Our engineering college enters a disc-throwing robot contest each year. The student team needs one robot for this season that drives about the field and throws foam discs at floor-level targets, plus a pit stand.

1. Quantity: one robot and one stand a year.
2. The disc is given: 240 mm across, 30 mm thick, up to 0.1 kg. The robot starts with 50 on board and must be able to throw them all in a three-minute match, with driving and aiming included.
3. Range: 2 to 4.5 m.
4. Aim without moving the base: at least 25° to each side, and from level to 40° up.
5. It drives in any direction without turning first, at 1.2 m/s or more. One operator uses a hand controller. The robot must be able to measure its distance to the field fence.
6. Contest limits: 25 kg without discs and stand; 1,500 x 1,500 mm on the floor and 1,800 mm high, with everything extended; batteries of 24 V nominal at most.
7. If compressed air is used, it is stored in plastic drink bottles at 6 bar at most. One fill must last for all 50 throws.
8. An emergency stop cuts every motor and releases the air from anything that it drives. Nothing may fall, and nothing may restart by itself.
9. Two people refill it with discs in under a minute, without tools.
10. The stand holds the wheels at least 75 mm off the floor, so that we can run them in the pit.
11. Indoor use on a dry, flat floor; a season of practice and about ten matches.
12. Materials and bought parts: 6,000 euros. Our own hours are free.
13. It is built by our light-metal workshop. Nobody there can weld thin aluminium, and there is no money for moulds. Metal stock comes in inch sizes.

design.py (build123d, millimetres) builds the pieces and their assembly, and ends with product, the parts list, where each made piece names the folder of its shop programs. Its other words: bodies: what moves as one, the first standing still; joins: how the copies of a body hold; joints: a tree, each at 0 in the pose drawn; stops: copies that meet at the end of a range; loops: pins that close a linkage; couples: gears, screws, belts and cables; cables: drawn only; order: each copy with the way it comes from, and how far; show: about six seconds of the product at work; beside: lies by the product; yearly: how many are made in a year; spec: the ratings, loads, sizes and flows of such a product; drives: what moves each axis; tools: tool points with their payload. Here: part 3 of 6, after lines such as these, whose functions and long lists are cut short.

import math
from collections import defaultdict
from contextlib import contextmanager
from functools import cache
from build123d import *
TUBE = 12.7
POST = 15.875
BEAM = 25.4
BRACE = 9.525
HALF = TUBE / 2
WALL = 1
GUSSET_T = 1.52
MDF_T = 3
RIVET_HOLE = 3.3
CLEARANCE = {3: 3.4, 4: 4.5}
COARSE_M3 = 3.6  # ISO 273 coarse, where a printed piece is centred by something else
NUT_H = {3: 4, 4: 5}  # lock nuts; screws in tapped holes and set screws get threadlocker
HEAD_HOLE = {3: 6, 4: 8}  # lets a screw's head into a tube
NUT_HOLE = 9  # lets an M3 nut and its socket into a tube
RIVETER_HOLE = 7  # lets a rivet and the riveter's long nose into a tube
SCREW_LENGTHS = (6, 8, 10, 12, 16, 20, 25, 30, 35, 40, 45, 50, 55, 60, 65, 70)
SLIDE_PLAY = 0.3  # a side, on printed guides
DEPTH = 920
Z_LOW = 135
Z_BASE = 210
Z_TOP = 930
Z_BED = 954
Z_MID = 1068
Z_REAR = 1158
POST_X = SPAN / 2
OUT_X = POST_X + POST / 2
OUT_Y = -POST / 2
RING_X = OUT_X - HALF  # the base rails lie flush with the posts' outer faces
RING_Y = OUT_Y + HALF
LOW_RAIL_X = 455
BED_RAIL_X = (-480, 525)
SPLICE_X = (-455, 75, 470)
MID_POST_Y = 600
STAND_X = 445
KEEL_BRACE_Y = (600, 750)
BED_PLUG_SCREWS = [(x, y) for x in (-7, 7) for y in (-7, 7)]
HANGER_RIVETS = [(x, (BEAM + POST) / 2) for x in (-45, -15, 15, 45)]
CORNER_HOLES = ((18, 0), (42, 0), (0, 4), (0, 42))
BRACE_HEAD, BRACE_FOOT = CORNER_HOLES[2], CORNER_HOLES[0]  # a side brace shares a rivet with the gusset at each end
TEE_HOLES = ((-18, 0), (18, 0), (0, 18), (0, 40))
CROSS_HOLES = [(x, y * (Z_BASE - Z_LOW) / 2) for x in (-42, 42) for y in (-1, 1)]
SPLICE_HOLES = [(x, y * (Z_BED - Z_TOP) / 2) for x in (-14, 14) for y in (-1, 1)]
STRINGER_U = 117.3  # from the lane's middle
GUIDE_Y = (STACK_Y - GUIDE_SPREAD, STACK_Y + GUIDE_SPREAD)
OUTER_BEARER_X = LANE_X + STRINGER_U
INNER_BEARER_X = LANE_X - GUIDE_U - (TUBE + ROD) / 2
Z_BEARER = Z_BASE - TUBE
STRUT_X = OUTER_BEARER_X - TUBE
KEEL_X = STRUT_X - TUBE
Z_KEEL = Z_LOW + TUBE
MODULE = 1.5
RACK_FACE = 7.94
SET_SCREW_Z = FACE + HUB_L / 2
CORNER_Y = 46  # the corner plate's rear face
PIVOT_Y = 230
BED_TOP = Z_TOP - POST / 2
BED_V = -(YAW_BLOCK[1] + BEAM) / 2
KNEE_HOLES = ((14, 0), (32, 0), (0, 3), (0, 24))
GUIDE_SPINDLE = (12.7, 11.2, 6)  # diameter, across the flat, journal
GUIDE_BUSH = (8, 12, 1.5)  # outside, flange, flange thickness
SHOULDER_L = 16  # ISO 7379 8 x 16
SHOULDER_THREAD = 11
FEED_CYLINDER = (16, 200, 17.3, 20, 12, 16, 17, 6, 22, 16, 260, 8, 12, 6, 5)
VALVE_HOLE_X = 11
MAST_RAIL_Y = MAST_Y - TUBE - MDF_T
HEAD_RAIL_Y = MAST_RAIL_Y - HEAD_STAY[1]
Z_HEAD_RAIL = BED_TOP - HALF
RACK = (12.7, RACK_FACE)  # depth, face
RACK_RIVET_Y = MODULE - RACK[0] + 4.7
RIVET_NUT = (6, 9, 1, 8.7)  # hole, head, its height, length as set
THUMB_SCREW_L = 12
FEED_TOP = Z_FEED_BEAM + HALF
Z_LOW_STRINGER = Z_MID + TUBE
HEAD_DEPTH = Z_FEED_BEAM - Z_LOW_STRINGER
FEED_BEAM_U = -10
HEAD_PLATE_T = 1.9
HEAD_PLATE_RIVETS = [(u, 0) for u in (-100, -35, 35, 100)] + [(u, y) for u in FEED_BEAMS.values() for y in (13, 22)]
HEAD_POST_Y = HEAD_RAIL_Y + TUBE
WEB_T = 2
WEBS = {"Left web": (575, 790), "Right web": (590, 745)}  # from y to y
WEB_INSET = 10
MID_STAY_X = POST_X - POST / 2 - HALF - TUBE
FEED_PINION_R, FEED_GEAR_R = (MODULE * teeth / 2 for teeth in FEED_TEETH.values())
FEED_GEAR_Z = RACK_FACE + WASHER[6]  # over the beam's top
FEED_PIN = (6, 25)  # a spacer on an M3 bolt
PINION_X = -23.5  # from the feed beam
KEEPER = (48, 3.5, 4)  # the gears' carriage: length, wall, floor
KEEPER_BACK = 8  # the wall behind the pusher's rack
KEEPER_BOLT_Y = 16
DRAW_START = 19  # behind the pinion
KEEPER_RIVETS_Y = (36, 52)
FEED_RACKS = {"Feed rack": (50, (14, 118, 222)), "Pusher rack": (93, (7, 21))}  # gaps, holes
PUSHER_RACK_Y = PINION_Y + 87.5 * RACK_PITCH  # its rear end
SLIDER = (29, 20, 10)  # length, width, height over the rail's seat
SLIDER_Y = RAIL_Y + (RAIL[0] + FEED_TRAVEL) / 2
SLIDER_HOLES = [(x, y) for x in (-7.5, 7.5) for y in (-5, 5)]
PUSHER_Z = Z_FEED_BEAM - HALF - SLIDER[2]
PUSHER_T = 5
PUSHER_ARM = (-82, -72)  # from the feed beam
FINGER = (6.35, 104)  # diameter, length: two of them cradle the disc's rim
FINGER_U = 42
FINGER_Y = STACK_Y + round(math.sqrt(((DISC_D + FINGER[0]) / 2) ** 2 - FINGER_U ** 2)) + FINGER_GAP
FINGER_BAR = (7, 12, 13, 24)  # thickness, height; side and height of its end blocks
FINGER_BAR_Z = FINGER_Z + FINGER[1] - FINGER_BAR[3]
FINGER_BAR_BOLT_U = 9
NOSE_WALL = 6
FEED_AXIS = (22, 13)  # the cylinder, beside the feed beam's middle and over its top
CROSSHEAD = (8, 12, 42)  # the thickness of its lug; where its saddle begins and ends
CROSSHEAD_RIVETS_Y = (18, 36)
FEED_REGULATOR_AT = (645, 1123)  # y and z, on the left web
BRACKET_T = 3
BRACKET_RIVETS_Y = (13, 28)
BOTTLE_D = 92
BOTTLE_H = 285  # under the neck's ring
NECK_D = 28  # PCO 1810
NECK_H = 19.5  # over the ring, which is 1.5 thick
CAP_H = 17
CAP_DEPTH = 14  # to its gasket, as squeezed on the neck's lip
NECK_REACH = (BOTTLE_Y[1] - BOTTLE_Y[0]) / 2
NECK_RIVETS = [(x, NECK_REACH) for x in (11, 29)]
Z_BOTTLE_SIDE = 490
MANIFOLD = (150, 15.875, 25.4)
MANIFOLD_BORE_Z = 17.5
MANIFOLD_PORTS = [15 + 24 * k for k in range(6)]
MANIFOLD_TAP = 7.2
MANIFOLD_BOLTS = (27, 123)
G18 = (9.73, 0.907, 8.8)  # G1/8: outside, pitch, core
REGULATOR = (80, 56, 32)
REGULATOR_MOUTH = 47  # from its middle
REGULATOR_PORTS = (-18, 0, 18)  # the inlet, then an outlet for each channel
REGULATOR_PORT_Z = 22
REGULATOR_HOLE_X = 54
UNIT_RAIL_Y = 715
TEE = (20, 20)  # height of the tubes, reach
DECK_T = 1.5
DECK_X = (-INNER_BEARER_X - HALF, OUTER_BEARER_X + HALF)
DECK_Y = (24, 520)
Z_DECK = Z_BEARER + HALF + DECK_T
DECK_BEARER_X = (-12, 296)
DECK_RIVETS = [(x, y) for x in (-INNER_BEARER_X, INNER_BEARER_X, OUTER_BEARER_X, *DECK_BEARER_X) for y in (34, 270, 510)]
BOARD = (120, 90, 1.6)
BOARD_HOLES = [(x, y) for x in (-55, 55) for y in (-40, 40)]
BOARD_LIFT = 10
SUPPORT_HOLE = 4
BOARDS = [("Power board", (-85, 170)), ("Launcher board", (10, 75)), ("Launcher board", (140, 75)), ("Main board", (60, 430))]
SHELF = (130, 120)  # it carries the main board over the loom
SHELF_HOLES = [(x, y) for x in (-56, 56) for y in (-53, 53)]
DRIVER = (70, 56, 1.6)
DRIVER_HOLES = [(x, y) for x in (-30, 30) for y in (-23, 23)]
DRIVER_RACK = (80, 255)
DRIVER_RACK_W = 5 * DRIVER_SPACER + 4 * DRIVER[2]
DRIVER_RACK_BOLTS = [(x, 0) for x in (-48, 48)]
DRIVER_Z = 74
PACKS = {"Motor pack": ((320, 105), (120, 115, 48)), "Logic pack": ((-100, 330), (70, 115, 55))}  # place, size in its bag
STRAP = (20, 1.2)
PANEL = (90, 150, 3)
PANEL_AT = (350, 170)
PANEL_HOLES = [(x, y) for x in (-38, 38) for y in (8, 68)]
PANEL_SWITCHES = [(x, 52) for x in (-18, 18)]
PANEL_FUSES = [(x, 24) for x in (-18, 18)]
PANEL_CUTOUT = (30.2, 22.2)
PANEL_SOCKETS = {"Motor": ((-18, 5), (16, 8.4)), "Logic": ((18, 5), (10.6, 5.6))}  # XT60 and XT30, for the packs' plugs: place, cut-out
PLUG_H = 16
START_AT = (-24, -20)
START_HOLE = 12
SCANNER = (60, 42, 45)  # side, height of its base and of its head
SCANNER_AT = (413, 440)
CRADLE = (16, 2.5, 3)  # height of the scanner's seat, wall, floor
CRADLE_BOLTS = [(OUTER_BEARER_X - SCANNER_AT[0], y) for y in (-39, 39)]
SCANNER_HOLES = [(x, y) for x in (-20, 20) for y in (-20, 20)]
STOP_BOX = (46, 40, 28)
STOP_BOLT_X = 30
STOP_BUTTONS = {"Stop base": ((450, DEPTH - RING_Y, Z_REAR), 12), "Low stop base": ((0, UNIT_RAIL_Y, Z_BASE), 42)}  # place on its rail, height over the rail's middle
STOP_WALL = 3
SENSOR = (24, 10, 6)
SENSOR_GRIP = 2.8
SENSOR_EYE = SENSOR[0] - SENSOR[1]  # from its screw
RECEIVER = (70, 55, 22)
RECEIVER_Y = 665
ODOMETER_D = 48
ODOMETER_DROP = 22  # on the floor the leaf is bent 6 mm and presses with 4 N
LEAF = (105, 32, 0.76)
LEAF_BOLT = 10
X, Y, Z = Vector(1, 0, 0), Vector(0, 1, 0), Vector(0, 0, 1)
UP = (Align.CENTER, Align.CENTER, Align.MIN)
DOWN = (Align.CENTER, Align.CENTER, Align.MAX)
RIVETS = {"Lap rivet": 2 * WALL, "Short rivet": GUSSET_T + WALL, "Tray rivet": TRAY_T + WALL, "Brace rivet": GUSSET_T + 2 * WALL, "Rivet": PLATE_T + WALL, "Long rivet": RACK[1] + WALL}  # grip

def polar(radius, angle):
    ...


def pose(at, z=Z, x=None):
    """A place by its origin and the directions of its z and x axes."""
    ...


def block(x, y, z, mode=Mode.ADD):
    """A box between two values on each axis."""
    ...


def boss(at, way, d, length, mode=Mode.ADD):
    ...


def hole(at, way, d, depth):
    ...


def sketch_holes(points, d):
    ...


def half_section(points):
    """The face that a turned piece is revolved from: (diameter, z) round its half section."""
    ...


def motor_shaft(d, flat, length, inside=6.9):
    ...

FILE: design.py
def make_head_plate():
    """It joins the three beams to the cross tube, which lies along x."""
    with BuildPart() as plate:
        with BuildSketch():
            with Locations((0, -HALF)):
                RectangleRounded(2 * STRINGER_U + TUBE, HEAD_PLATE_RIVETS[-1][1] + HALF + 5, 3, align=(Align.CENTER, Align.MIN))
            sketch_holes(HEAD_PLATE_RIVETS, RIVET_HOLE)
        extrude(amount=HEAD_PLATE_T)
    return plate.part


def web_rivets(piece):
    """As y, and as height over the low stringer. The right web's rear edge leans forward."""
    (front, rear), lean = WEBS[piece], 40 * (piece == "Right web")
    return [(front + WEB_INSET, 0), (rear - WEB_INSET, 0), (rear - lean - WEB_INSET, HEAD_DEPTH), (front + WEB_INSET, HEAD_DEPTH)]


def head_web(piece):
    """It makes a deep beam of a stringer and the low one under it. The left one carries the regulator; the right one stands on two legs."""
    rivets = web_rivets(piece)
    with BuildPart() as web:
        with BuildSketch() as outline:
            Polygon(*[(y + along * WEB_INSET, z + up * HALF) for (y, z), along, up in zip(rivets, (-1, 1, 1, -1), (-1, -1, 1, 1))], align=None)
            if piece == "Left web":
                with Locations((HEAD_POST_Y, 0), (GUIDE_Y[0], 0)):
                    Rectangle(TUBE + 3, TUBE + 3, mode=Mode.SUBTRACT)
            else:
                Polygon((HEAD_POST_Y - 12, -HALF), (HEAD_POST_Y + 16, -HALF), (HEAD_POST_Y + 3, 42), (HEAD_POST_Y - 3, 42), align=None, mode=Mode.SUBTRACT)
                with Locations((RECEIVER_Y, HEAD_DEPTH)):  # leaves the receiver's nuts within reach
                    Rectangle(2 * VALVE_HOLE_X + NUT_HOLE + 3, TUBE + 3, mode=Mode.SUBTRACT)
            fillet(outline.vertices(), 2)
            sketch_holes(rivets, RIVET_HOLE)
            if piece == "Left web":
                y, z = FEED_REGULATOR_AT
                sketch_holes([(y + side * REGULATOR_HOLE_X, z - Z_LOW_STRINGER) for side in (-1, 1)], CLEARANCE[3])
        extrude(amount=WEB_T)
    return web.part


PUSHER_RACK_BOLTS = [(PINION_X - FEED_GEAR_R + RACK_RIVET_Y, PUSHER_RACK_Y - along) for along in FEED_RACKS["Pusher rack"][1]]


def make_pusher():
    """The slider's seat lies on the origin. A leg carries the finger bar; an arm passes round the gears and over the rear rail to the rack's end."""
    half, lane, back, foot = SLIDER[0] / 2, -FEED_BEAM_U, FINGER_Y + FINGER_BAR[0] / 2 - SLIDER_Y, FINGER_BAR_Z - PUSHER_Z
    tail, arm, top = PUSHER_RACK_Y - SLIDER_Y, Z_REAR + HALF + 8 - PUSHER_Z, FEED_TOP + FEED_GEAR_Z - PUSHER_Z
    with BuildPart() as pusher:
        block((PUSHER_ARM[0], lane + 15), (-half, back + PUSHER_T), (-PUSHER_T, 0))
        block((PUSHER_ARM[0], -15), (-half, back + PUSHER_T), (0, 4))
        block((lane - 15, lane + 15), (back, back + PUSHER_T), (foot, 0))
        block(PUSHER_ARM, (2, back + PUSHER_T), (0, top))
        block(PUSHER_ARM, (2, tail), (arm, top))
        block((PUSHER_ARM[0], PINION_X - FEED_GEAR_R), (tail - 27, tail), (top - PUSHER_T, top))
        for x, y in SLIDER_HOLES:
            hole((x, y, 0), -Z, CLEARANCE[3], PUSHER_T)
        for x, y in PUSHER_RACK_BOLTS:
            hole((x, y - SLIDER_Y, top), -Z, CLEARANCE[3], PUSHER_T)
        for side in (-1, 1):
            hole((lane + side * FINGER_BAR_BOLT_U, back, foot + FINGER_BAR[1] / 2), Y, CLEARANCE[3], PUSHER_T)
    return pusher.part


def make_finger_bar():
    thick, high, side, tall = FINGER_BAR
    with BuildPart() as bar:
        Box(2 * FINGER_U, thick, high, align=UP)
        with BuildSketch():
            with Locations((-FINGER_U, 0), (FINGER_U, 0)):
                RectangleRounded(side, side, 1.5)
        extrude(amount=tall)
        for hand in (-1, 1):
            hole((hand * FINGER_U, 0, 0), Z, FINGER[0] + 0.15, tall)
            hole((hand * FINGER_BAR_BOLT_U, -thick / 2, high / 2), Y, CLEARANCE[3], thick)
    return bar.part


def finger_section():
    """Upside down: the tip is chamfered."""
    d, length = FINGER
    return [(0, 0), (d, 0), (d, length - 1), (d - 2, length), (0, length)]


def make_finger():
    section = half_section(finger_section())
    with BuildPart() as finger:
        revolve(section, Axis.Z)
    return finger.part


RACK_BACKS = [way * (r + RACK[0] - MODULE + SLIDE_PLAY) for way, r in ((-1, FEED_GEAR_R), (1, FEED_PINION_R))]
KEEPER_ROOF = FEED_GEAR_Z + RACK_FACE + SLIDE_PLAY
KEEPER_TOP = FEED_PIN[1] - KEEPER[2]
KEEPER_BOLTS = [(RACK_BACKS[0] - KEEPER_BACK / 2, end * KEEPER_BOLT_Y) for end in (-1, 1)]


def make_gear_keeper():
    """The gears' pin lies on the z axis, the beam's top on z = 0. A wall holds the pusher's rack in mesh; a tongue takes the draw bar."""
    (length, wall, floor), left, bar = KEEPER, RACK_BACKS[0], BRACE / 2 + SLIDE_PLAY
    along = (-length / 2, length / 2)
    with BuildPart() as keeper:
        block((left, -PINION_X - HALF - SLIDE_PLAY), along, (-floor, -SLIDE_PLAY))
        block((left - KEEPER_BACK, left), along, (-floor, KEEPER_ROOF))
        block((left, -FEED_GEAR_R - 2 * MODULE), along, (-floor, FEED_GEAR_Z - SLIDE_PLAY))
        boss((0, 0, 0), -Z, 12, floor)
        block((-bar - wall, bar + wall), (DRAW_START - 1, KEEPER_RIVETS_Y[1] + 6), (-floor, BRACKET_T))
        block((-bar, bar), (DRAW_START - SLIDE_PLAY, 2 * length), (-floor, 0), Mode.SUBTRACT)
        hole((0, 0, -floor), Z, FEED_PIN[0] + 0.1, floor)
        for y in KEEPER_RIVETS_Y:
            hole((0, y, 0), Z, CLEARANCE[3], BRACKET_T)
        for x, y in KEEPER_BOLTS:
            hole((x, y, -floor), Z, COARSE_M3, FEED_PIN[1])
    return keeper.part


def make_keeper_cover():
    """It carries the pin's upper end; two legs reach behind the fixed rack and hold the pinion in mesh."""
    (length, wall, _), (left, right) = KEEPER, RACK_BACKS
    with BuildPart() as cover:
        block((left - KEEPER_BACK, right + wall), (-length / 2, length / 2), (KEEPER_ROOF, KEEPER_TOP))
        for end in (-1, 1):
            block((right, right + wall), (end * 13, end * length / 2), (SLIDE_PLAY, KEEPER_TOP))
        hole((0, 0, KEEPER_ROOF), Z, FEED_PIN[0] + 0.1, wall)
        for x, y in KEEPER_BOLTS:
            hole((x, y, KEEPER_ROOF), Z, COARSE_M3, wall)
    return cover.part


def make_crosshead():
    """It rides astride the feed beam, whose top is z = 0, and joins the cylinder's rod to the draw bar."""
    (lug, *saddle), (x, z), gap = CROSSHEAD, FEED_AXIS, HALF + SLIDE_PLAY
    with BuildPart() as crosshead:
        block((PINION_X - 6, x + 9), saddle, (0, BRACKET_T))
        block((-gap - 4, gap + 4), saddle, (-8, 8))
        block((gap + 4, x + 9), (0, lug), (0, z + 8))
        with BuildSketch(Plane.YZ.offset(gap + 4)):
            Polygon((0, 0), (saddle[1], 0), (saddle[1], 8), (lug, z + 8), (0, z + 8), align=None)
        extrude(amount=5)
        block((-gap, gap), saddle, (-8, SLIDE_PLAY), Mode.SUBTRACT)
        hole((x, 0, z), Y, FEED_CYLINDER[7] + 2 * SLIDE_PLAY, lug)
        for y in CROSSHEAD_RIVETS_Y:
            hole((PINION_X, y, 0), Z, CLEARANCE[3], BRACKET_T)
    return crosshead.part


def make_nose_bracket():
    """It stands on the feed beam; the cylinder's shoulder lies on y = 0."""
    (x, z), length = FEED_AXIS, BRACKET_RIVETS_Y[1] + 6
    with BuildPart() as bracket:
        block((-HALF, HALF + 3), (0, length), (0, BRACKET_T))
        block((-HALF, x + 12), (0, NOSE_WALL), (0, z + 12))
        with BuildSketch(Plane.YZ.offset(HALF + SLIDE_PLAY)):
            Polygon((0, -8), (length, -8), (length, BRACKET_T), (NOSE_WALL, z + 12), (0, z + 12), align=None)
        extrude(amount=3)
        hole((x, 0, z), Y, FEED_CYLINDER[5] + SLIDE_PLAY, NOSE_WALL)
        for y in BRACKET_RIVETS_Y:
            hole((0, y, 0), Z, CLEARANCE[3], BRACKET_T)
    return bracket.part


# ======================================================================== Air store
def make_bottle():
    """The top of the neck's ring lies on z = 0; the five feet are left off."""
    r, neck = BOTTLE_D / 2, NECK_D / 2
    with BuildPart() as bottle:
        for wall, mode in ((0, Mode.ADD), (0.5, Mode.SUBTRACT)):
            bore = neck - 6 * wall
            with BuildSketch(Plane.XZ):
                with BuildLine():
                    Polyline((bore, -6), (bore, NECK_H), (0, NECK_H), (0, wall - BOTTLE_H), (r - 22, wall - BOTTLE_H))
                    RadiusArc((r - 22, wall - BOTTLE_H), (r - wall, 35 - BOTTLE_H), -45)
                    Line((r - wall, 35 - BOTTLE_H), (r - wall, -85))
                    RadiusArc((r - wall, -85), (bore, -6), -115)
                make_face()
            revolve(axis=Axis.Z, mode=mode)
        boss((0, 0, 0), -Z, NECK_D + 5, 1.5)
        hole((0, 0, 1), -Z, NECK_D - 6, 4)
    return bottle.part


def make_burst_band():
    with BuildPart() as band:
        Cylinder(BOTTLE_D / 2 + 0.5, 26)
        Cylinder(BOTTLE_D / 2, 26, mode=Mode.SUBTRACT)
    return band.part


def make_bottle_cap():
    """Its gasket seats on the neck's lip; its skirt stays clear of the neck plate."""
    with BuildPart() as cap:
        Cylinder(NECK_D / 2 + 2, CAP_H, align=UP)
        fillet(cap.edges().group_by(Axis.Z)[-1], 1.5)
        hole((0, 0, 0), Z, NECK_D, CAP_DEPTH)
        hole((0, 0, CAP_H), -Z, G18[0], CAP_H - CAP_DEPTH)
    return cap.part


def make_cap_tee():
    with BuildPart() as tee:
        boss((0, 0, 0), -Z, G18[0], 5)
        with BuildSketch():
            RegularPolygon(8, 6)
        extrude(amount=6)
        boss((0, 0, 6), Z, 11, 14)
        boss((0, -TEE[1], TEE[0]), Y, 12, 2 * TEE[1])
        hole((0, -TEE[1], TEE[0]), Y, 6, 2 * TEE[1])
        hole((0, 0, -5), Z, 4, TEE[0] + 5)
    return tee.part


def make_blanking_plug():
    with BuildPart() as plug:
        Cylinder(3, 13, align=DOWN)
        Cylinder(4, 12, align=UP)
    return plug.part


def make_neck_plate():
    with BuildPart() as plate:
        with BuildSketch() as outline:
            Polygon((-23, -23), (23, -23), (36, 10), (36, NECK_REACH + HALF), (4, NECK_REACH + HALF), (4, 38), (-23, 20), align=None)
            fillet(outline.vertices(), 4)
            sketch_holes([(0, 0)], NECK_D + 0.4)
            sketch_holes(NECK_RIVETS, RIVET_HOLE)
        extrude(amount=MDF_T)
    return plate.part

def make_manifold():
    length, width, height = MANIFOLD
    with BuildPart() as manifold:
        block((0, length), (-width / 2, width / 2), (0, height))
        hole((0, 0, MANIFOLD_BORE_Z), X, G18[2], length)
        hole((0, 0, MANIFOLD_BORE_Z), X, G18[0], MANIFOLD_TAP)  # G1/8
        hole((length, 0, MANIFOLD_BORE_Z), -X, G18[0], MANIFOLD_TAP)
        for x in MANIFOLD_PORTS:
            hole((x, 0, height), -Z, G18[2], height - MANIFOLD_BORE_Z + 1)
            hole((x, 0, height), -Z, G18[0], MANIFOLD_TAP)
        for x in MANIFOLD_BOLTS:
            hole((x, -width / 2, HALF), Y, CLEARANCE[3], width)
    return manifold.part


def port_fitting(d, length):
    """A G1/8 stud, a hexagon and a round body."""
    with BuildPart() as fitting:
        boss((0, 0, 0), -Z, G18[0], 4.5)
        with BuildSketch():
            RegularPolygon(7, 6)
        extrude(amount=6)
        boss((0, 0, 6), Z, d, length - 6)
        hole((0, 0, -4.5), Z, 4, length + 4.5)
    return fitting.part


def make_gauge():
    stud = port_fitting(8, 14)
    with BuildPart() as gauge:
        add(stud)
        boss((0, -6, 25), Y, 26, 13)
    return gauge.part


def make_dump_valve():
    stud = port_fitting(12, 22)
    with BuildPart() as valve:
        add(stud)
        boss((0, 0, 14), Y, 8, 14)
        block((-2.5, 2.5), (14, 19), (6, 24))
    return valve.part


def regulator(channels):
    """It lies on z = 0, with its ports toward +x and its lead toward -x."""
    length, width, height = REGULATOR
    with BuildPart() as unit:
        Box(length, width, height, align=UP)
        fillet(unit.edges().filter_by(Axis.X).group_by(Axis.Z)[-1], 3)
        block((10, 11), (-width, width), (height - 0.8, height), Mode.SUBTRACT)  # the seam between its valve block and its electronics
        Box(2 * REGULATOR_HOLE_X + 10, TUBE, 2, align=UP)
        for y in REGULATOR_PORTS[:channels + 1]:
            boss((0, y, REGULATOR_PORT_Z), X, 10, REGULATOR_MOUTH)
            hole((REGULATOR_MOUTH, y, REGULATOR_PORT_Z), -X, 6, 13)
        for side in (-1, 1):
            hole((side * REGULATOR_HOLE_X, 0, 0), Z, CLEARANCE[3], 2)
    return unit.part


# ======================================================================== Deck and electrics
def at_each(centre, points):
    return [(centre[0] + x, centre[1] + y) for x, y in points]


SHELF_AT = BOARDS[-1][1]
DECK_BOLTS = at_each(SHELF_AT, SHELF_HOLES) + at_each(DRIVER_RACK, DRIVER_RACK_BOLTS) + at_each(PANEL_AT, PANEL_HOLES) + at_each(SCANNER_AT, CRADLE_BOLTS)


def make_deck():
    with BuildPart() as deck:
        with BuildSketch():
            with Locations((sum(DECK_X) / 2, sum(DECK_Y) / 2)):
                RectangleRounded(DECK_X[1] - DECK_X[0], DECK_Y[1] - DECK_Y[0], 4)
            sketch_holes(DECK_RIVETS, RIVET_HOLE)
            sketch_holes(DECK_BOLTS, CLEARANCE[3])
            sketch_holes([point for _, centre in BOARDS[:-1] for point in at_each(centre, BOARD_HOLES)], SUPPORT_HOLE)
            with Locations(*[(x, y + side * (size[1] + STRAP[1]) / 2) for (x, y), size in PACKS.values() for side in (-1, 1)]):
                SlotOverall(STRAP[0] + 5, 4, mode=Mode.SUBTRACT)
        extrude(amount=DECK_T)
    return deck.part


def make_shelf():
    with BuildPart() as shelf:
        with BuildSketch():
            RectangleRounded(*SHELF, 4)
            sketch_holes(SHELF_HOLES, CLEARANCE[3])
            sketch_holes(BOARD_HOLES, SUPPORT_HOLE)
        extrude(amount=DECK_T)
    return shelf.part


def circuit_board(size, holes, d):
    with BuildPart() as board:
        with BuildSketch():
            RectangleRounded(size[0], size[1], 2)
            sketch_holes(holes, d)
        extrude(amount=size[2])
    return board.part


def make_power_board():
    return circuit_board(BOARD, BOARD_HOLES, SUPPORT_HOLE)


def make_main_board():
    return circuit_board(BOARD, BOARD_HOLES, SUPPORT_HOLE)


def make_launcher_board():
    return circuit_board(BOARD, BOARD_HOLES, SUPPORT_HOLE)


def make_wheel_driver():
    return circuit_board(DRIVER, DRIVER_HOLES, 3.2)


def make_board_support():
    """Nylon, with a barb at each end."""
    pin, top = SUPPORT_HOLE - 0.2, BOARD_LIFT + BOARD[2]
    section = half_section([(0, -DECK_T - 4), (2.4, -DECK_T - 4), (4.8, -DECK_T - 0.1), (pin, -DECK_T - 0.1), (pin, 0), (7, 0), (7, BOARD_LIFT), (pin, BOARD_LIFT), (pin, top + 0.1), (4.8, top + 0.1), (2.4, top + 4), (0, top + 4)])
    with BuildPart() as support:
        revolve(section, Axis.Z)
        for z in ((-DECK_T - 4, 0), (BOARD_LIFT, top + 4)):
            block((-0.6, 0.6), (-3, 3), z, Mode.SUBTRACT)
    return support.part


def make_driver_rack():
    inner, (rod_y, rod_z) = DRIVER_RACK_W / 2, DRIVER_HOLES[-1]
    with BuildPart() as rack:
        with BuildSketch():
            Rectangle(2 * inner + 6, DRIVER[0])
            RectangleRounded(2 * inner - 36, DRIVER[0] - 20, 4, mode=Mode.SUBTRACT)
            sketch_holes(DRIVER_RACK_BOLTS, CLEARANCE[3])
        extrude(amount=3)
        for side in (-1, 1):
            cheek = (side * inner, side * (inner + 3))
            block(cheek, (-DRIVER[0] / 2, DRIVER[0] / 2), (3, DRIVER_Z + rod_z + 5))
            block(cheek, (5 - rod_y, rod_y - 5), (DRIVER_Z - rod_z + 6, DRIVER_Z + rod_z + 5), Mode.SUBTRACT)
            block(cheek, (5 - rod_y, rod_y - 5), (10, DRIVER_Z - rod_z - 6), Mode.SUBTRACT)
            for y, z in DRIVER_HOLES:
                hole((side * inner, y, DRIVER_Z + z), side * X, CLEARANCE[3], 3)
    return rack.part


def battery_pack(size):
    with BuildPart() as pack:
        Box(*size, align=UP)
        fillet(pack.edges(), 12)
    return pack.part


def pack_strap(size):
    width, thick = STRAP
    with BuildPart() as strap:
        with BuildSketch(Plane.YZ) as loop:
            with Locations((0, (size[2] - DECK_T) / 2)):
                Rectangle(size[1] + 2 * thick, size[2] + DECK_T + 2 * thick)
            fillet(loop.vertices().group_by(Axis.Y)[-1], 12 + thick)
        extrude(amount=width / 2, both=True)
        with BuildSketch(Plane.YZ) as room:
            with Locations((0, (size[2] - DECK_T) / 2)):
                Rectangle(size[1], size[2] + DECK_T)
            fillet(room.vertices().group_by(Axis.Y)[-1], 12)
        extrude(amount=width / 2, both=True, mode=Mode.SUBTRACT)
    return strap.part


def make_switch_panel():
    width, length, thick = PANEL
    with BuildPart() as panel:
        with BuildSketch():
            RectangleRounded(width, length, 4)
            with Locations(*PANEL_SWITCHES, *PANEL_FUSES):
                Rectangle(*PANEL_CUTOUT, mode=Mode.SUBTRACT)
            for at, size in (((8, -8), (36, 10)), ((8, -28), (10, 36)), ((-24, -48), (14, 22)), ((26, -60), (10, 10))):  # ways for leads
                with Locations(at):
                    RectangleRounded(*size, 2, mode=Mode.SUBTRACT)
            for at, size in PANEL_SOCKETS.values():
                with Locations(at):
                    Rectangle(*size, mode=Mode.SUBTRACT)
            sketch_holes([START_AT], START_HOLE)
            sketch_holes(PANEL_HOLES, CLEARANCE[3])
        extrude(amount=thick)
    return panel.part


def panel_insert(rocker):
    """A snap-in rocker switch or blade fuse holder; the panel's face lies on z = 0."""
    length, width = (size - 0.2 for size in PANEL_CUTOUT)
    with BuildPart() as insert:
        Box(length + 2, width + 3, 2, align=UP)
        Box(length, width, 11, align=DOWN)
        for side in (-1, 1):
            block((side * length / 2, side * (length / 2 + 0.6)), (-4, 4), (-PANEL[2] - 0.1, -PANEL[2] - 1.5))
            block((side * 3.1, side * 3.9), (-2.4, 2.4), (-17, -11))
        with BuildSketch(Plane.XZ):
            Polygon((-12, 2), (12, 2), (12, 5), (-12, 3 if rocker else 5), align=None)
        extrude(amount=9 if rocker else 2.5, both=True)
    return insert.part


def pack_socket(rail):
    """Snap-in, keyed, two poles; the panel's face lies on z = 0."""
    length, width = (size - 0.2 for size in PANEL_SOCKETS[rail][1])
    with BuildPart() as socket:
        Box(length + 4, width + 2.6, 2, align=UP)
        Box(length, width, 11, align=DOWN)
        for side in (-1, 1):
            block((side * length / 2, side * (length / 2 + 0.6)), (-2, 2), (-PANEL[2] - 0.1, -PANEL[2] - 1.5))
            boss((side * length / 4, 0, -11), -Z, 3, 6)
        block((1 - length / 2, length / 2 - 1), (1 - width / 2, width / 2 - 1), (-6, 2), Mode.SUBTRACT)
    return socket.part


def pack_plug(rail):
    """Drawn as it sits in its socket."""
    length, width = (size - 0.2 for size in PANEL_SOCKETS[rail][1])
    with BuildPart() as plug:
        block((-length / 2, length / 2), (-width / 2, width / 2), (2, PLUG_H))
        chamfer(plug.edges().filter_by(Axis.Z).group_by(Axis.X)[0], width / 4)
        block((1 - length / 2, length / 2 - 1), (1 - width / 2, width / 2 - 1), (-6, 2))
    return plug.part


def make_start_button():
    """Snap-in; the panel's face lies on z = 0."""
    d = START_HOLE - 0.2
    with BuildPart() as button:
        Cylinder(d / 2 + 2, 2, align=UP)
        Cylinder(d / 2 - 1, 5, align=UP)
        Cylinder(d / 2, 9, align=DOWN)
        block((-d / 2 - 0.6, d / 2 + 0.6), (-1.5, 1.5), (-PANEL[2] - 0.1, -PANEL[2] - 1.5))
        for side in (-1, 1):
            block((side * 2.2, side * 2.8), (-1.4, 1.4), (-12, -9))
    return button.part


def standoff(length, stud=0):
    """M3, with a thread in each end, or with a stud under z = 0."""
    with BuildPart() as pillar:
        with BuildSketch():
            RegularPolygon(2.75, 6, major_radius=False)
        extrude(amount=length)
        hole((0, 0, length), -Z, 3, 10)
        if stud:
            boss((0, 0, 0), -Z, 3, stud)
        else:
            hole((0, 0, 0), Z, 3, 10)
    return pillar.part


def make_scanner():
    side, base, head = SCANNER
    with BuildPart() as scanner:
        with BuildSketch():
            RectangleRounded(side, side, 3)
        extrude(amount=base)
        with BuildSketch(Plane.XY.offset(base)):
            RectangleRounded(side - 4, side - 4, 11)
        extrude(amount=head, taper=3)
        fillet(scanner.edges().group_by(Axis.Z)[-1], 4)
        for x, y in SCANNER_HOLES:
            hole((x, y, 0), Z, 3, 6)
    return scanner.part


def make_scanner_cradle():
    """An open frame that lifts the range finder and guards its base."""
    (seat, wall, floor), room = CRADLE, SCANNER[0] + 2 * SLIDE_PLAY
    top = seat + SCANNER[1] - 6
    with BuildPart() as cradle:
        with BuildSketch():
            RectangleRounded(room + 2 * wall, room + 2 * wall, 3)
            RectangleRounded(room, room, 2, mode=Mode.SUBTRACT)
        extrude(amount=top)
        with BuildSketch(Plane.XY.offset(seat)):
            Rectangle(room, room)
            Circle(20, mode=Mode.SUBTRACT)
            sketch_holes(SCANNER_HOLES, 3.6)
        extrude(amount=-floor)
        for plane in (Plane.XZ, Plane.YZ):
            with BuildSketch(plane):
                with Locations((0, (seat + top) / 2)):
                    RectangleRounded(room - 8, top - seat - 8, 2)
            extrude(amount=room, both=True, mode=Mode.SUBTRACT)
        for x, y in CRADLE_BOLTS:
            block((x - 20, x + HALF), (y - 7, y + 7), (0, floor))
            hole((x, y, 0), Z, 3.6, floor)
    return cradle.part


def stop_base(piece):
    """Its back lies on y = 0, with the bolt on z = 0; a saddle over the rail takes the blow of a palm."""
    (width, deep, height), wall, back, top = STOP_BOX, STOP_WALL, TUBE + SLIDE_PLAY, STOP_BUTTONS[piece][1]
    with BuildPart() as base:
        block((-width / 2, width / 2), (-deep, 0), (top - height, top))
        fillet(base.edges().filter_by(Axis.Z).group_by(Axis.Y)[0], 6)
        block((wall - width / 2, width / 2 - wall), (wall - deep, -wall), (top - height, top - wall), Mode.SUBTRACT)
        block((0, STOP_BOLT_X + 6), (-wall, 0), (-HALF, HALF))
        block((-width / 2, width / 2), (-wall, wall), (-HALF, top))
        block((-width / 2, width / 2), (0, back + 5), (-HALF, 12))
        block((-width, width), (0, back), (-HALF, HALF), Mode.SUBTRACT)
        hole((0, -deep / 2, top), -Z, 16.2, wall)
        hole((STOP_BOLT_X, 0, 0), -Y, CLEARANCE[3], wall)
    return base.part


def make_stop_switch():
    with BuildPart() as switch:
        Cylinder(10, 12, align=UP)
        boss((0, 0, 0), -Z, 16, 10)
        boss((0, 0, -10), -Z, 14, 18)
        hole((0, 0, 12), -Z, 10.2, 12)
    return switch.part


def make_stop_head():
    with BuildPart() as head:
        boss((0, 0, 16), Z, 30, 11)
        fillet(head.edges().group_by(Axis.Z)[-1], 5)
        boss((0, 0, 4), Z, 10.1, 12)
    return head.part


def make_sensor():
    """Its screw lies on the origin, its eye at the far end."""
    length, width, height = SENSOR
    with BuildPart() as sensor:
        block((-width / 2, length - width / 2), (-width / 2, width / 2), (0, height))
        with Locations((0, 0, height)):
            CounterBoreHole(1.6, 3, height - SENSOR_GRIP, height)
        hole((SENSOR_EYE, 0, height), -Z, 4, 1)
    return sensor.part


def make_receiver():
    width, height, thick = RECEIVER
    with BuildPart() as receiver:
        block((-width / 2, width / 2), (-height - HALF - 1, -HALF - 1), (0, thick))
        fillet(receiver.edges().filter_by(Axis.Z), 3)
        block((-20, 20), (-HALF - 1, HALF), (0, 2))
        for side in (-1, 1):
            hole((side * VALVE_HOLE_X, 0, 0), Z, 3.2, 2)
    return receiver.part


def make_leaf():
    """Its root lies on the origin; the encoder's bracket goes on lengthwise or crosswise."""
    length, width, thick = LEAF
    with BuildPart() as leaf:
        with BuildSketch():
            with Locations(((length + width / 2 - HALF) / 2, 0)):
                RectangleRounded(length + width / 2 + HALF, width, 4)
            sketch_holes([(0, -LEAF_BOLT), (0, LEAF_BOLT)] + at_each((length, 0), [polar(LEAF_BOLT, a) for a in range(0, 360, 90)]), CLEARANCE[3])
        extrude(amount=thick)
    return leaf.part


def make_encoder_bracket():
    """It hangs under z = 0; the encoder's axis runs along x."""
    wall = LEAF[1] / 2 + 1
    with BuildPart() as bracket:
        block((-8, wall + 3), (-16, 16), (-3, 0))
        block((wall, wall + 3), (-16, 16), (-ODOMETER_DROP - 10, 0))
        hole((wall, 0, -ODOMETER_DROP), X, 9.2, 3)
        for side in (-1, 1):
            hole((0, side * LEAF_BOLT, 0), -Z, CLEARANCE[3], 3)
            hole((wall, side * 8, -ODOMETER_DROP), X, 3.2, 3)
    return bracket.part


def make_encoder():
    with BuildPart() as encoder:
        Cylinder(11, 22, align=DOWN)
        Cylinder(4.5, 2.5, align=UP)
        hole((0, 0, 2.5), -Z, 4.1, 12)
        for side in (-1, 1):
            hole((side * 8, 0, 0), -Z, 3, 6)
    return encoder.part


def make_encoder_shaft():
    return motor_shaft(4, 3.5, 24, 9.4)


def make_odometer_wheel():
    """Two rows of small rollers, drawn as one with their hub."""
    with BuildPart() as wheel:
        boss((0, 0, 6), Z, ODOMETER_D - 10, 15)
        boss((0, 0, 0), Z, 12, 6)
        for row in (0, 1):
            for k in range(6):
                angle = 60 * k + 30 * row
                along = Vector(polar(1, angle + 90))
                boss(Vector(*polar(ODOMETER_D / 2 - 5, angle), 9 + 9 * row) - along * 5, along, 8.5, 10)
        hole((0, 0, 0), Z, 4, 21)
        hole((0, 0, 2.6), X, 3, 6)
    return wheel.part


# ======================================================================== Standard fasteners, drawn simply
def socket_screw(d, length, button=False):
    """ISO 4762, or ISO 7380 with a button head."""
    head, high, key = {(3, False): (5.5, 3, 2.5), (4, False): (7, 4, 3), (3, True): (5.7, 1.65, 2), (4, True): (7.6, 2.2, 2.5)}[d, button]
    with BuildPart() as screw:
        Cylinder(head / 2, high, align=UP)
        chamfer(screw.edges().group_by(Axis.Z)[-1], high * (0.62 if button else 0.1))
        Cylinder(d / 2, length, align=DOWN)
        with BuildSketch(Plane.XY.offset(high)):
            RegularPolygon(key / 2, 6, major_radius=False)
        extrude(amount=-0.55 * high, mode=Mode.SUBTRACT)
    return screw.part


def set_screw(d, length):
    with BuildPart() as screw:
        Cylinder(d / 2, length, align=DOWN)
        chamfer(screw.edges().group_by(Axis.Z)[0], 0.12 * d)
        with BuildSketch():
            RegularPolygon(d / 4, 6, major_radius=False)
        extrude(amount=-0.39 * length, mode=Mode.SUBTRACT)
    return screw.part


def make_shoulder_screw():
    with BuildPart() as screw:
        Cylinder(6.5, 5.5, align=UP)
        Cylinder(4, SHOULDER_L, align=DOWN)
        Cylinder(3, SHOULDER_L + SHOULDER_THREAD, align=DOWN)
        with BuildSketch(Plane.XY.offset(5.5)):
            RegularPolygon(2, 6, major_radius=False)
        extrude(amount=-3.3, mode=Mode.SUBTRACT)
    return screw.part


def hex_nut(d, flats, high, collar=0):
    with BuildPart() as nut:
        with BuildSketch():
            RegularPolygon(flats / 2, 6, major_radius=False)
        extrude(amount=high)
        if collar:
            Cylinder(0.47 * flats, high + collar, align=UP)
        hole((0, 0, 0), Z, d, high + collar)
    return nut.part


def dowel(d, length):
    with BuildPart() as pin:
        Cylinder(d / 2, length, align=UP)
        chamfer(pin.edges().filter_by(GeomType.CIRCLE), 0.1 * d)
    return pin.part


def blind_rivet(grip):
    """3.2 mm, dome head, drawn set with what stays of its mandrel."""
    section = half_section([(0, 0.5), (2, 0.5), (2, 1.3), (4.3, 1.05), (6.7, 0.45), (6.7, 0), (3.2, 0), (3.2, -grip), (4.6, -grip), (4.6, -grip - 1.4), (3.4, -grip - 3.2), (0, -grip - 3.2)])
    with BuildPart() as rivet:
        revolve(section, Axis.Z)
    return rivet.part


def sleeve(bore, outside, length):
    with BuildPart() as part:
        Cylinder(outside / 2, length, align=UP)
        hole((0, 0, 0), Z, bore, length)
    return part.part


def make_guide_bush():
    outside, flange, thick = GUIDE_BUSH
    with BuildPart() as bush:
        Cylinder(flange / 2, thick, align=UP)
        Cylinder(outside / 2, TUBE, align=DOWN)
        hole((0, 0, thick), -Z, GUIDE_SPINDLE[2], TUBE + thick)
    return bush.part


def make_rivet_nut():
    """M4, drawn set in a tube's wall."""
    body, head, high, length = RIVET_NUT
    section = half_section([(4.7, high), (head, high), (head, 0), (body, 0), (body, -WALL), (8, -WALL), (8, -WALL - 1.2), (body, -WALL - 1.2), (body, -length), (4, -length), (4, -4), (4.7, -4)])
    with BuildPart() as nut:
        revolve(section, Axis.Z)
    return nut.part


def make_thumb_screw():
    with BuildPart() as screw:
        boss((0, 0, 6), Z, 16, 3.5)
        chamfer(screw.edges().filter_by(GeomType.CIRCLE), 0.4)
        Cylinder(4, 6, align=UP)
        Cylinder(2, THUMB_SCREW_L, align=DOWN)
    return screw.part


# ======================================================================== Putting it together
# Each call places copies on a link and notes the step, so the lines below are also the order of assembly.
COPIES, BODIES, HOLES, JOINS, STEPS = defaultdict(list), defaultdict(list), [], [], [[]]
JOINTS, COUPLES, DRIVES, LOOPS, STOPS, TOOLS, CABLES = [], [], [], [], [], [], []


def numbers(vector):
    return [round(v, 8) + 0.0 for v in vector]


def shifted(points, by):
    return [Vector(at) + by for at in points]


def bolt_length(grip, d=3):
    return next(length for length in SCREW_LENGTHS if length > grip + NUT_H[d])


class Link:
    """A body, seen from a frame of its own."""

    def __init__(self, body, frame=Location()):
        self.body, self.frame = body, frame

    def at(self, place, body=None):
        return Link(body or self.body, self.frame * place)

    def also(self, body):
        return Link(body, self.frame)

    def point(self, at):
        return (self.frame * Pos(Vector(at))).position

    def way(self, way):
        return self.point(way) - self.frame.position

    def pin(self, at, way=None):
        """A point that a cable passes; at its ends, with the way that it leaves."""
        return self.body, self.point(at), None if way is None else self.way(way)

    def add(self, piece, place=Location()):
        COPIES[piece].append(self.frame * place)
        BODIES[self.body].append(name := f"{piece}-{len(COPIES[piece])}")
        return name

    def step(self, names, way, travel):
        STEPS[-1].append({"put": names, "from": numbers(self.way(way).normalized()), "travel": travel})

    def put(self, piece, place, way=Z, travel=60):
        self.step([name := self.add(piece, place)], way, travel)
        return name

    def wind(self, piece, place, how=None, *joined):
        """A band, strap or net that is closed round what is there."""
        STEPS[-1].append({"put": [name := self.add(piece, place)], "in_place": "wound"})
        JOINS.extend([name, other, how] for other in joined)
        return name

    @contextmanager
    def group(self, name, way, travel):
        STEPS.append([])
        yield
        steps = STEPS.pop()
        STEPS[-1].append({"group": name, "steps": steps})
        self.step(["@" + name], way, travel)

    def tube(self, piece, start, along, way=Z, face=None, travel=60):
        return self.put(piece, pose(start, face or (Y if abs(along.Z) > 0.9 else Z), along), way, travel)

    def drive_in(self, piece, points, way, travel, drill=None):
        """Fasteners with their heads on the points, facing that way; drill: depth and diameter of their holes."""
        names = [self.add(piece, pose(at, way)) for at in points]
        self.step(names, way, travel)
        if drill:
            HOLES.extend((self.point(at), self.way(-way), *drill) for at in points)
        return names

    def screws(self, points, way, length, d=3, head="Screw", grip=0):
        return self.drive_in(f"{head} M{d}x{length}", points, way, length + 2, (grip, CLEARANCE[d]) if grip else None)

    def bolts(self, points, way, grip, d=3, head="Screw"):
        self.screws(points, way, bolt_length(grip, d), d, head)
        self.drive_in(f"Nut M{d}", shifted(points, -way * grip), -way, 12)

    # A 1 mm tube bears no bolt across its hollow, so every screw and rivet clamps only the wall that it lies on.
    def openings(self, points, way, d):
        HOLES.extend((self.point(at), self.way(-way), WALL, d) for at in points)

    def screws_in_tube(self, points, way, length, d=3, side=TUBE, grip=WALL, backing=0):
        """They come out of a tube's face at the points; their heads go in through the opposite wall."""
        self.drive_in(f"Screw M{d}x{length}", shifted(points, way * (WALL + backing)), way, side + length + 3, (grip + backing, CLEARANCE[d]))
        self.openings(shifted(points, way * side), way, HEAD_HOLE[d])

    def nuts_in_tube(self, points, way, side=TUBE):
        """They lie behind a tube's face at the points, and go in through the opposite wall."""
        self.drive_in("Nut M3", shifted(points, -way * WALL), -way, side + 2)
        self.openings(shifted(points, -way * side), -way, NUT_HOLE)

    def bolts_on_tube(self, points, way, thick, side=TUBE):
        """They hold a part, so thick, on a tube."""
        self.screws(points, way, bolt_length(thick + WALL), grip=thick + WALL)
        self.nuts_in_tube(shifted(points, -way * thick), way, side)

    def bolts_between(self, points, way, gap):
        """They come out of one tube at the points, cross a part so thick, and end in another tube."""
        self.screws_in_tube(points, way, bolt_length(gap + 2 * WALL), grip=gap + 2 * WALL)
        self.nuts_in_tube(shifted(points, -way * gap), way)

    def rivets(self, points, way, grip):
        self.drive_in(min(RIVETS, key=lambda piece: abs(RIVETS[piece] - grip)), points, way, 15, (grip, RIVET_HOLE))

    def laps(self, points, way, side=TUBE):
        """Where two tubes cross, a rivet joins the walls that touch; it is set through the outer wall, at the points."""
        self.drive_in("Lap rivet", shifted(points, way * (WALL - side)), way, side + 6, (2 * WALL, RIVET_HOLE))
        self.openings(points, way, RIVETER_HOLE)

    def lay(self, piece, at, x, y, out, thick):
        """A flat piece on a face that looks toward out."""
        return self.put(piece, pose(Vector(at) + out * (thick if x.cross(y).dot(out) < 0 else 0), x.cross(y), x), out, 30)

    def gusset(self, piece, at, x, y, out, left_open=None):
        holes = {"Corner gusset": CORNER_HOLES, "Tee gusset": TEE_HOLES, "Cross plate": CROSS_HOLES, "Splice plate": SPLICE_HOLES, "Knee plate": KNEE_HOLES}[piece]
        self.lay(piece, at, x, y, out, GUSSET_T)
        self.rivets([Vector(at) + x * a + y * b + out * GUSSET_T for a, b in holes if (a, b) != left_open], out, GUSSET_T + WALL)

    def set_screw(self, at, way, seat, d, length, depth=6):
        """Its tip bears on a flat that lies seat from the axis."""
        return self.drive_in(f"Set screw M{d}x{length}", [Vector(at) + Vector(way) * (seat + length)], Vector(way), length + depth)[0]

    def roll_pins(self, points, way, length, *held):
        """They are driven in at the points, until their ends lie there."""
        JOINS.extend([pin, piece, "press"] for pin in self.drive_in(f"Roll pin {length}", shifted(points, -way * length), way, length + 2) for piece in held)

    def cored_gear(self, piece, place, way, travel, seat):
        """An acetal gear, pressed on its core; the set screw bears on a flat that lies seat from the axis."""
        hub = self.at(place)
        with self.group(f"{piece.lower()} for {self.body}", way, travel):
            JOINS.append([hub.put("Gear core", Location()), gear := hub.put(piece, Location(), Z, 20), "press"])
        hub.set_screw((0, 0, SET_SCREW_Z), X, seat, 4, 10)
        return gear

    def bearing(self, turning, kind, at, out):
        self.step([self.add(f"{kind} outer", pose(at, out)), self.also(turning).add(f"{kind} inner", pose(at, out))], out, 12)

    def joint(self, name, kind, on, at, axis, limits=None, **more):
        JOINTS.append({"name": name, "type": kind, "on": on, "moves": self.body, "at": numbers(self.point(at)), "axis": numbers(self.way(axis)), **({"range": limits} if limits else {}), **more})

    def sensor(self, at, out, toward, through):
        self.put("Photo sensor", pose(at, out, toward), out, 20)
        self.bolts_on_tube([Vector(at) + out * SENSOR_GRIP], out, SENSOR_GRIP, through)


FRAME = Link("frame")
SIDES = {-1: "left", 1: "right"}
ENDS = {-1: "front", 1: "rear"}


def end_y(end, y):
    """So far in from the front, or from the rear."""
    return y if end < 0 else DEPTH - y


def build_stand():
    for end in ENDS:
        FRAME.tube("Stand rail", (end * (STAND_X - HALF), end_y(end, RING_Y), HALF), -end * X)
    forks = {}
    for side in SIDES:
        FRAME.tube("Stand tie", (side * STAND_X, RING_Y + HALF, HALF), Y, Z, side * X)
        for end in ENDS:
            foot = Vector(side * STAND_X, end_y(end, RING_Y), HALF)
            post = FRAME.tube("Stand post", foot - Z * HALF, Z, Z, end * Y if side == end else side * X)
            FRAME.gusset("Corner gusset", foot + end * Y * HALF, -side * X, Z, end * Y)
            FRAME.gusset("Corner gusset", foot + side * X * HALF, -end * Y, Z, side * X)
            forks[side, end] = FRAME.put("Stand fork", pose(foot + Z * (Z_LOW - TUBE), Z, side * X), Z, 30)
            JOINS.append([forks[side, end], post, "glue"])
    return forks


def build_base(forks):
    for end in ENDS:
        rail = FRAME.tube("Low end rail", (end * LOW_RAIL_X, end_y(end, RING_Y), Z_LOW), -end * X)
        JOINS.extend([rail, forks[side, end], "rests"] for side in SIDES)
    for side, hand in SIDES.items():
        FRAME.tube(f"{hand.title()} keel", (side * KEEL_X, OUT_Y, Z_KEEL), Y)
        FRAME.laps([(side * KEEL_X, end_y(end, RING_Y), Z_KEEL + HALF) for end in ENDS], Z)
        for end in ENDS:
            FRAME.tube("Inner strut", (side * STRUT_X, end_y(end, CORNER_Y + HALF), Z_KEEL - HALF), Z, side * X, end * Y)
            FRAME.laps([(side * (KEEL_X - HALF), end_y(end, CORNER_Y + HALF), Z_KEEL)], -side * X)
            FRAME.tube("End strut", (side * STRUT_X, end_y(end, RING_Y + TUBE), Z_LOW - HALF), Z, Z, end * Y)
            FRAME.laps([(side * STRUT_X, end_y(end, OUT_Y), Z_LOW)], end * Y)
        FRAME.tube(f"{hand.title()} outer bearer", (side * OUTER_BEARER_X, OUT_Y, Z_BEARER), Y)
        FRAME.laps([(side * (OUTER_BEARER_X + HALF), end_y(end, CORNER_Y + HALF), Z_BEARER) for end in ENDS], side * X)
        top, foot = (Vector(side * STRUT_X, y, z) for y, z in zip(KEEL_BRACE_Y, (Z_BEARER, Z_KEEL)))
        slope = (foot - top).normalized()
        FRAME.tube("Keel brace", top - slope * HALF, slope, Z, side * X, 80)
        FRAME.laps([top + side * X * (TUBE + HALF)], side * X)
        FRAME.laps([foot - side * X * (TUBE + HALF)], -side * X)
    rails = {}
    for end, name in ENDS.items():
        rails[name] = FRAME.tube(f"{name.title()} base rail", (POST / 2 - POST_X, end_y(end, RING_Y), Z_BASE), X)
        FRAME.laps([(side * STRUT_X, end_y(end, OUT_Y), Z_BASE) for side in SIDES], end * Y)
    for side, hand in SIDES.items():
        FRAME.tube(f"{hand.title()} inner bearer", (side * INNER_BEARER_X, OUT_Y, Z_BEARER), Y, -Y, travel=1000)
    FRAME.tube("Mast rail", (HALF - RING_X, MAST_RAIL_Y, Z_BASE), X)
    FRAME.laps([(side * x, y, Z_BASE + HALF) for side in SIDES for x in (INNER_BEARER_X, OUTER_BEARER_X) for y in (RING_Y, MAST_RAIL_Y, DEPTH - RING_Y)], Z)
    FRAME.tube("Unit rail", (-INNER_BEARER_X - HALF, UNIT_RAIL_Y, Z_BASE), X)
    FRAME.laps([(side * INNER_BEARER_X, UNIT_RAIL_Y, Z_BASE + HALF) for side in SIDES], Z)
    for x in DECK_BEARER_X:
        FRAME.tube("Deck bearer", (x, OUT_Y, Z_BEARER), Y, -Y, travel=700)
    FRAME.laps([(x, y, Z_BASE + HALF) for x in DECK_BEARER_X for y in (RING_Y, MAST_RAIL_Y)], Z)
    for end in ENDS:
        FRAME.gusset("Cross plate", (0, end_y(end, OUT_Y), (Z_BASE + Z_LOW) / 2), X, Z, end * Y)
    FRAME.put("Deck", Pos(0, 0, Z_DECK - DECK_T))
    FRAME.rivets([(x, y, Z_DECK) for x, y in DECK_RIVETS], Z, DECK_T + WALL)
    for side, hand in SIDES.items():
        rails[hand] = FRAME.tube(f"{hand.title()} base rail", (side * RING_X, POST / 2, Z_BASE), Y)
        FRAME.gusset("Tee gusset", (side * RING_X, MAST_RAIL_Y, Z_BASE - HALF), -side * Y, -side * X, -Z)
        for end in ENDS:
            FRAME.tube("Side strut", (side * (RING_X - TUBE), end_y(end, CORNER_Y + HALF), Z_LOW - HALF), Z, Z, end * Y, 110)
        FRAME.laps([(side * OUT_X, end_y(end, CORNER_Y + HALF), Z_BASE) for end in ENDS], side * X)
        FRAME.tube("Low side rail", (side * RING_X, CORNER_Y, Z_LOW), Y, side * X, side * X)
        FRAME.laps([(side * OUT_X, end_y(end, CORNER_Y + HALF), Z_LOW) for end in ENDS], side * X)
        FRAME.gusset("Cross plate", (side * OUT_X, DEPTH / 2, (Z_BASE + Z_LOW) / 2), Y, Z, side * X)  # braces the wheels' frame fore and aft
    return rails


def build_cage(rails):
    for side, hand in SIDES.items():
        for end, name in ENDS.items():
            rails[hand, name] = FRAME.tube(f"{hand.title()} {name} post", (side * POST_X, end_y(end, 0), Z_BASE - HALF), Z, side * X)
            FRAME.gusset("Corner gusset", (side * POST_X, end_y(end, OUT_Y), Z_BASE), -side * X, Z, end * Y)
            FRAME.gusset("Corner gusset", (side * OUT_X, end_y(end, 0), Z_BASE), -end * Y, Z, side * X, BRACE_FOOT if end > 0 else None)
        FRAME.tube("Side top rail", (side * POST_X, POST / 2, Z_TOP), Y, side * X, side * X)
        FRAME.gusset("Corner gusset", (side * OUT_X, 0, Z_TOP), Y, -Z, side * X, BRACE_HEAD)
        FRAME.gusset("Tee gusset", (side * OUT_X, DEPTH, Z_TOP), Z, -Y, side * X)
    rails["top"] = FRAME.tube("Front top rail", (POST / 2 - POST_X, 0, Z_TOP), X)
    FRAME.tube("Rear mid rail", (POST / 2 - POST_X, DEPTH - RING_Y, Z_MID), X, Y)
    FRAME.tube("Rear top rail", (POST / 2 - POST_X, DEPTH - RING_Y, Z_REAR), X)
    for side in SIDES:
        FRAME.gusset("Corner gusset", (side * POST_X, OUT_Y, Z_TOP), -side * X, -Z, -Y)
        FRAME.gusset("Corner gusset", (side * POST_X, DEPTH - OUT_Y, Z_REAR), -side * X, -Z, Y)
        FRAME.gusset("Tee gusset", (side * POST_X, DEPTH - OUT_Y, Z_MID), Z, -side * X, Y)
    FRAME.tube("Bed rail", (BED_RAIL_X[0], 0, Z_BED), X)
    for x in SPLICE_X:
        FRAME.gusset("Splice plate", (x, OUT_Y, (Z_TOP + Z_BED) / 2), X, Z, -Y)
    ends = {side: Vector(side * OUT_X, PIVOT_Y + BED_V, BED_TOP - BEAM / 2) for side in SIDES}
    with FRAME.group("bed beam", -Z, 60):
        beam = FRAME.tube("Bed beam", ends[-1], X)
        for side, at in ends.items():
            JOINS.append([FRAME.put("Bed plug", pose(at, -side * X), side * X, 25), beam, "glue"])
    for side, at in ends.items():
        FRAME.lay("Bed hanger", at, Y, Z, side * X, GUSSET_T)
        FRAME.screws([at + Vector(side * GUSSET_T, y, z) for y, z in BED_PLUG_SCREWS], side * X, 10, 4, "Button screw")
        FRAME.rivets([at + Vector(side * GUSSET_T, y, z) for y, z in HANGER_RIVETS], side * X, GUSSET_T + WALL)
    FRAME.tube("Head rail", (-OUT_X, HEAD_RAIL_Y, Z_HEAD_RAIL), X, -Z)
    FRAME.laps([(side * POST_X, HEAD_RAIL_Y, BED_TOP - TUBE) for side in SIDES], -Z)
    inside = MID_STAY_X + TUBE
    for side in SIDES:
        x = side * (OUT_X + GUSSET_T + BRACE / 2)
        ends = Vector(x, 0, Z_TOP - BRACE_HEAD[1]), Vector(x, DEPTH - BRACE_FOOT[0], Z_BASE)
        slope = (ends[1] - ends[0]).normalized()
        FRAME.tube("Brace", ends[0] - slope * HALF, slope, side * X, side * X)
        FRAME.rivets(shifted(ends, side * X * (WALL - BRACE / 2)), side * X, GUSSET_T + 2 * WALL)
        FRAME.openings(shifted(ends, side * X * BRACE / 2), side * X, RIVETER_HOLE)
        FRAME.tube("Mid post", (side * inside, MID_POST_Y, BED_TOP), Z, -side * X, side * X)
        FRAME.laps([(side * (inside - HALF), MID_POST_Y, Z_TOP)], -side * X)
        FRAME.tube("Mid stay", (side * MID_STAY_X, MID_POST_Y - HALF, Z_MID + TUBE), Y, -side * X)
        FRAME.laps([(side * (inside + HALF), MID_POST_Y, Z_MID + TUBE)], side * X)
        FRAME.laps([(side * MID_STAY_X, DEPTH - RING_Y, Z_MID - HALF)], -Z)
    FRAME.tube("Bottle side rail", (-inside, -HALF, Z_BOTTLE_SIDE), Y, X)
    FRAME.laps([(HALF - inside, end_y(end, 0), Z_BOTTLE_SIDE) for end in ENDS], X)
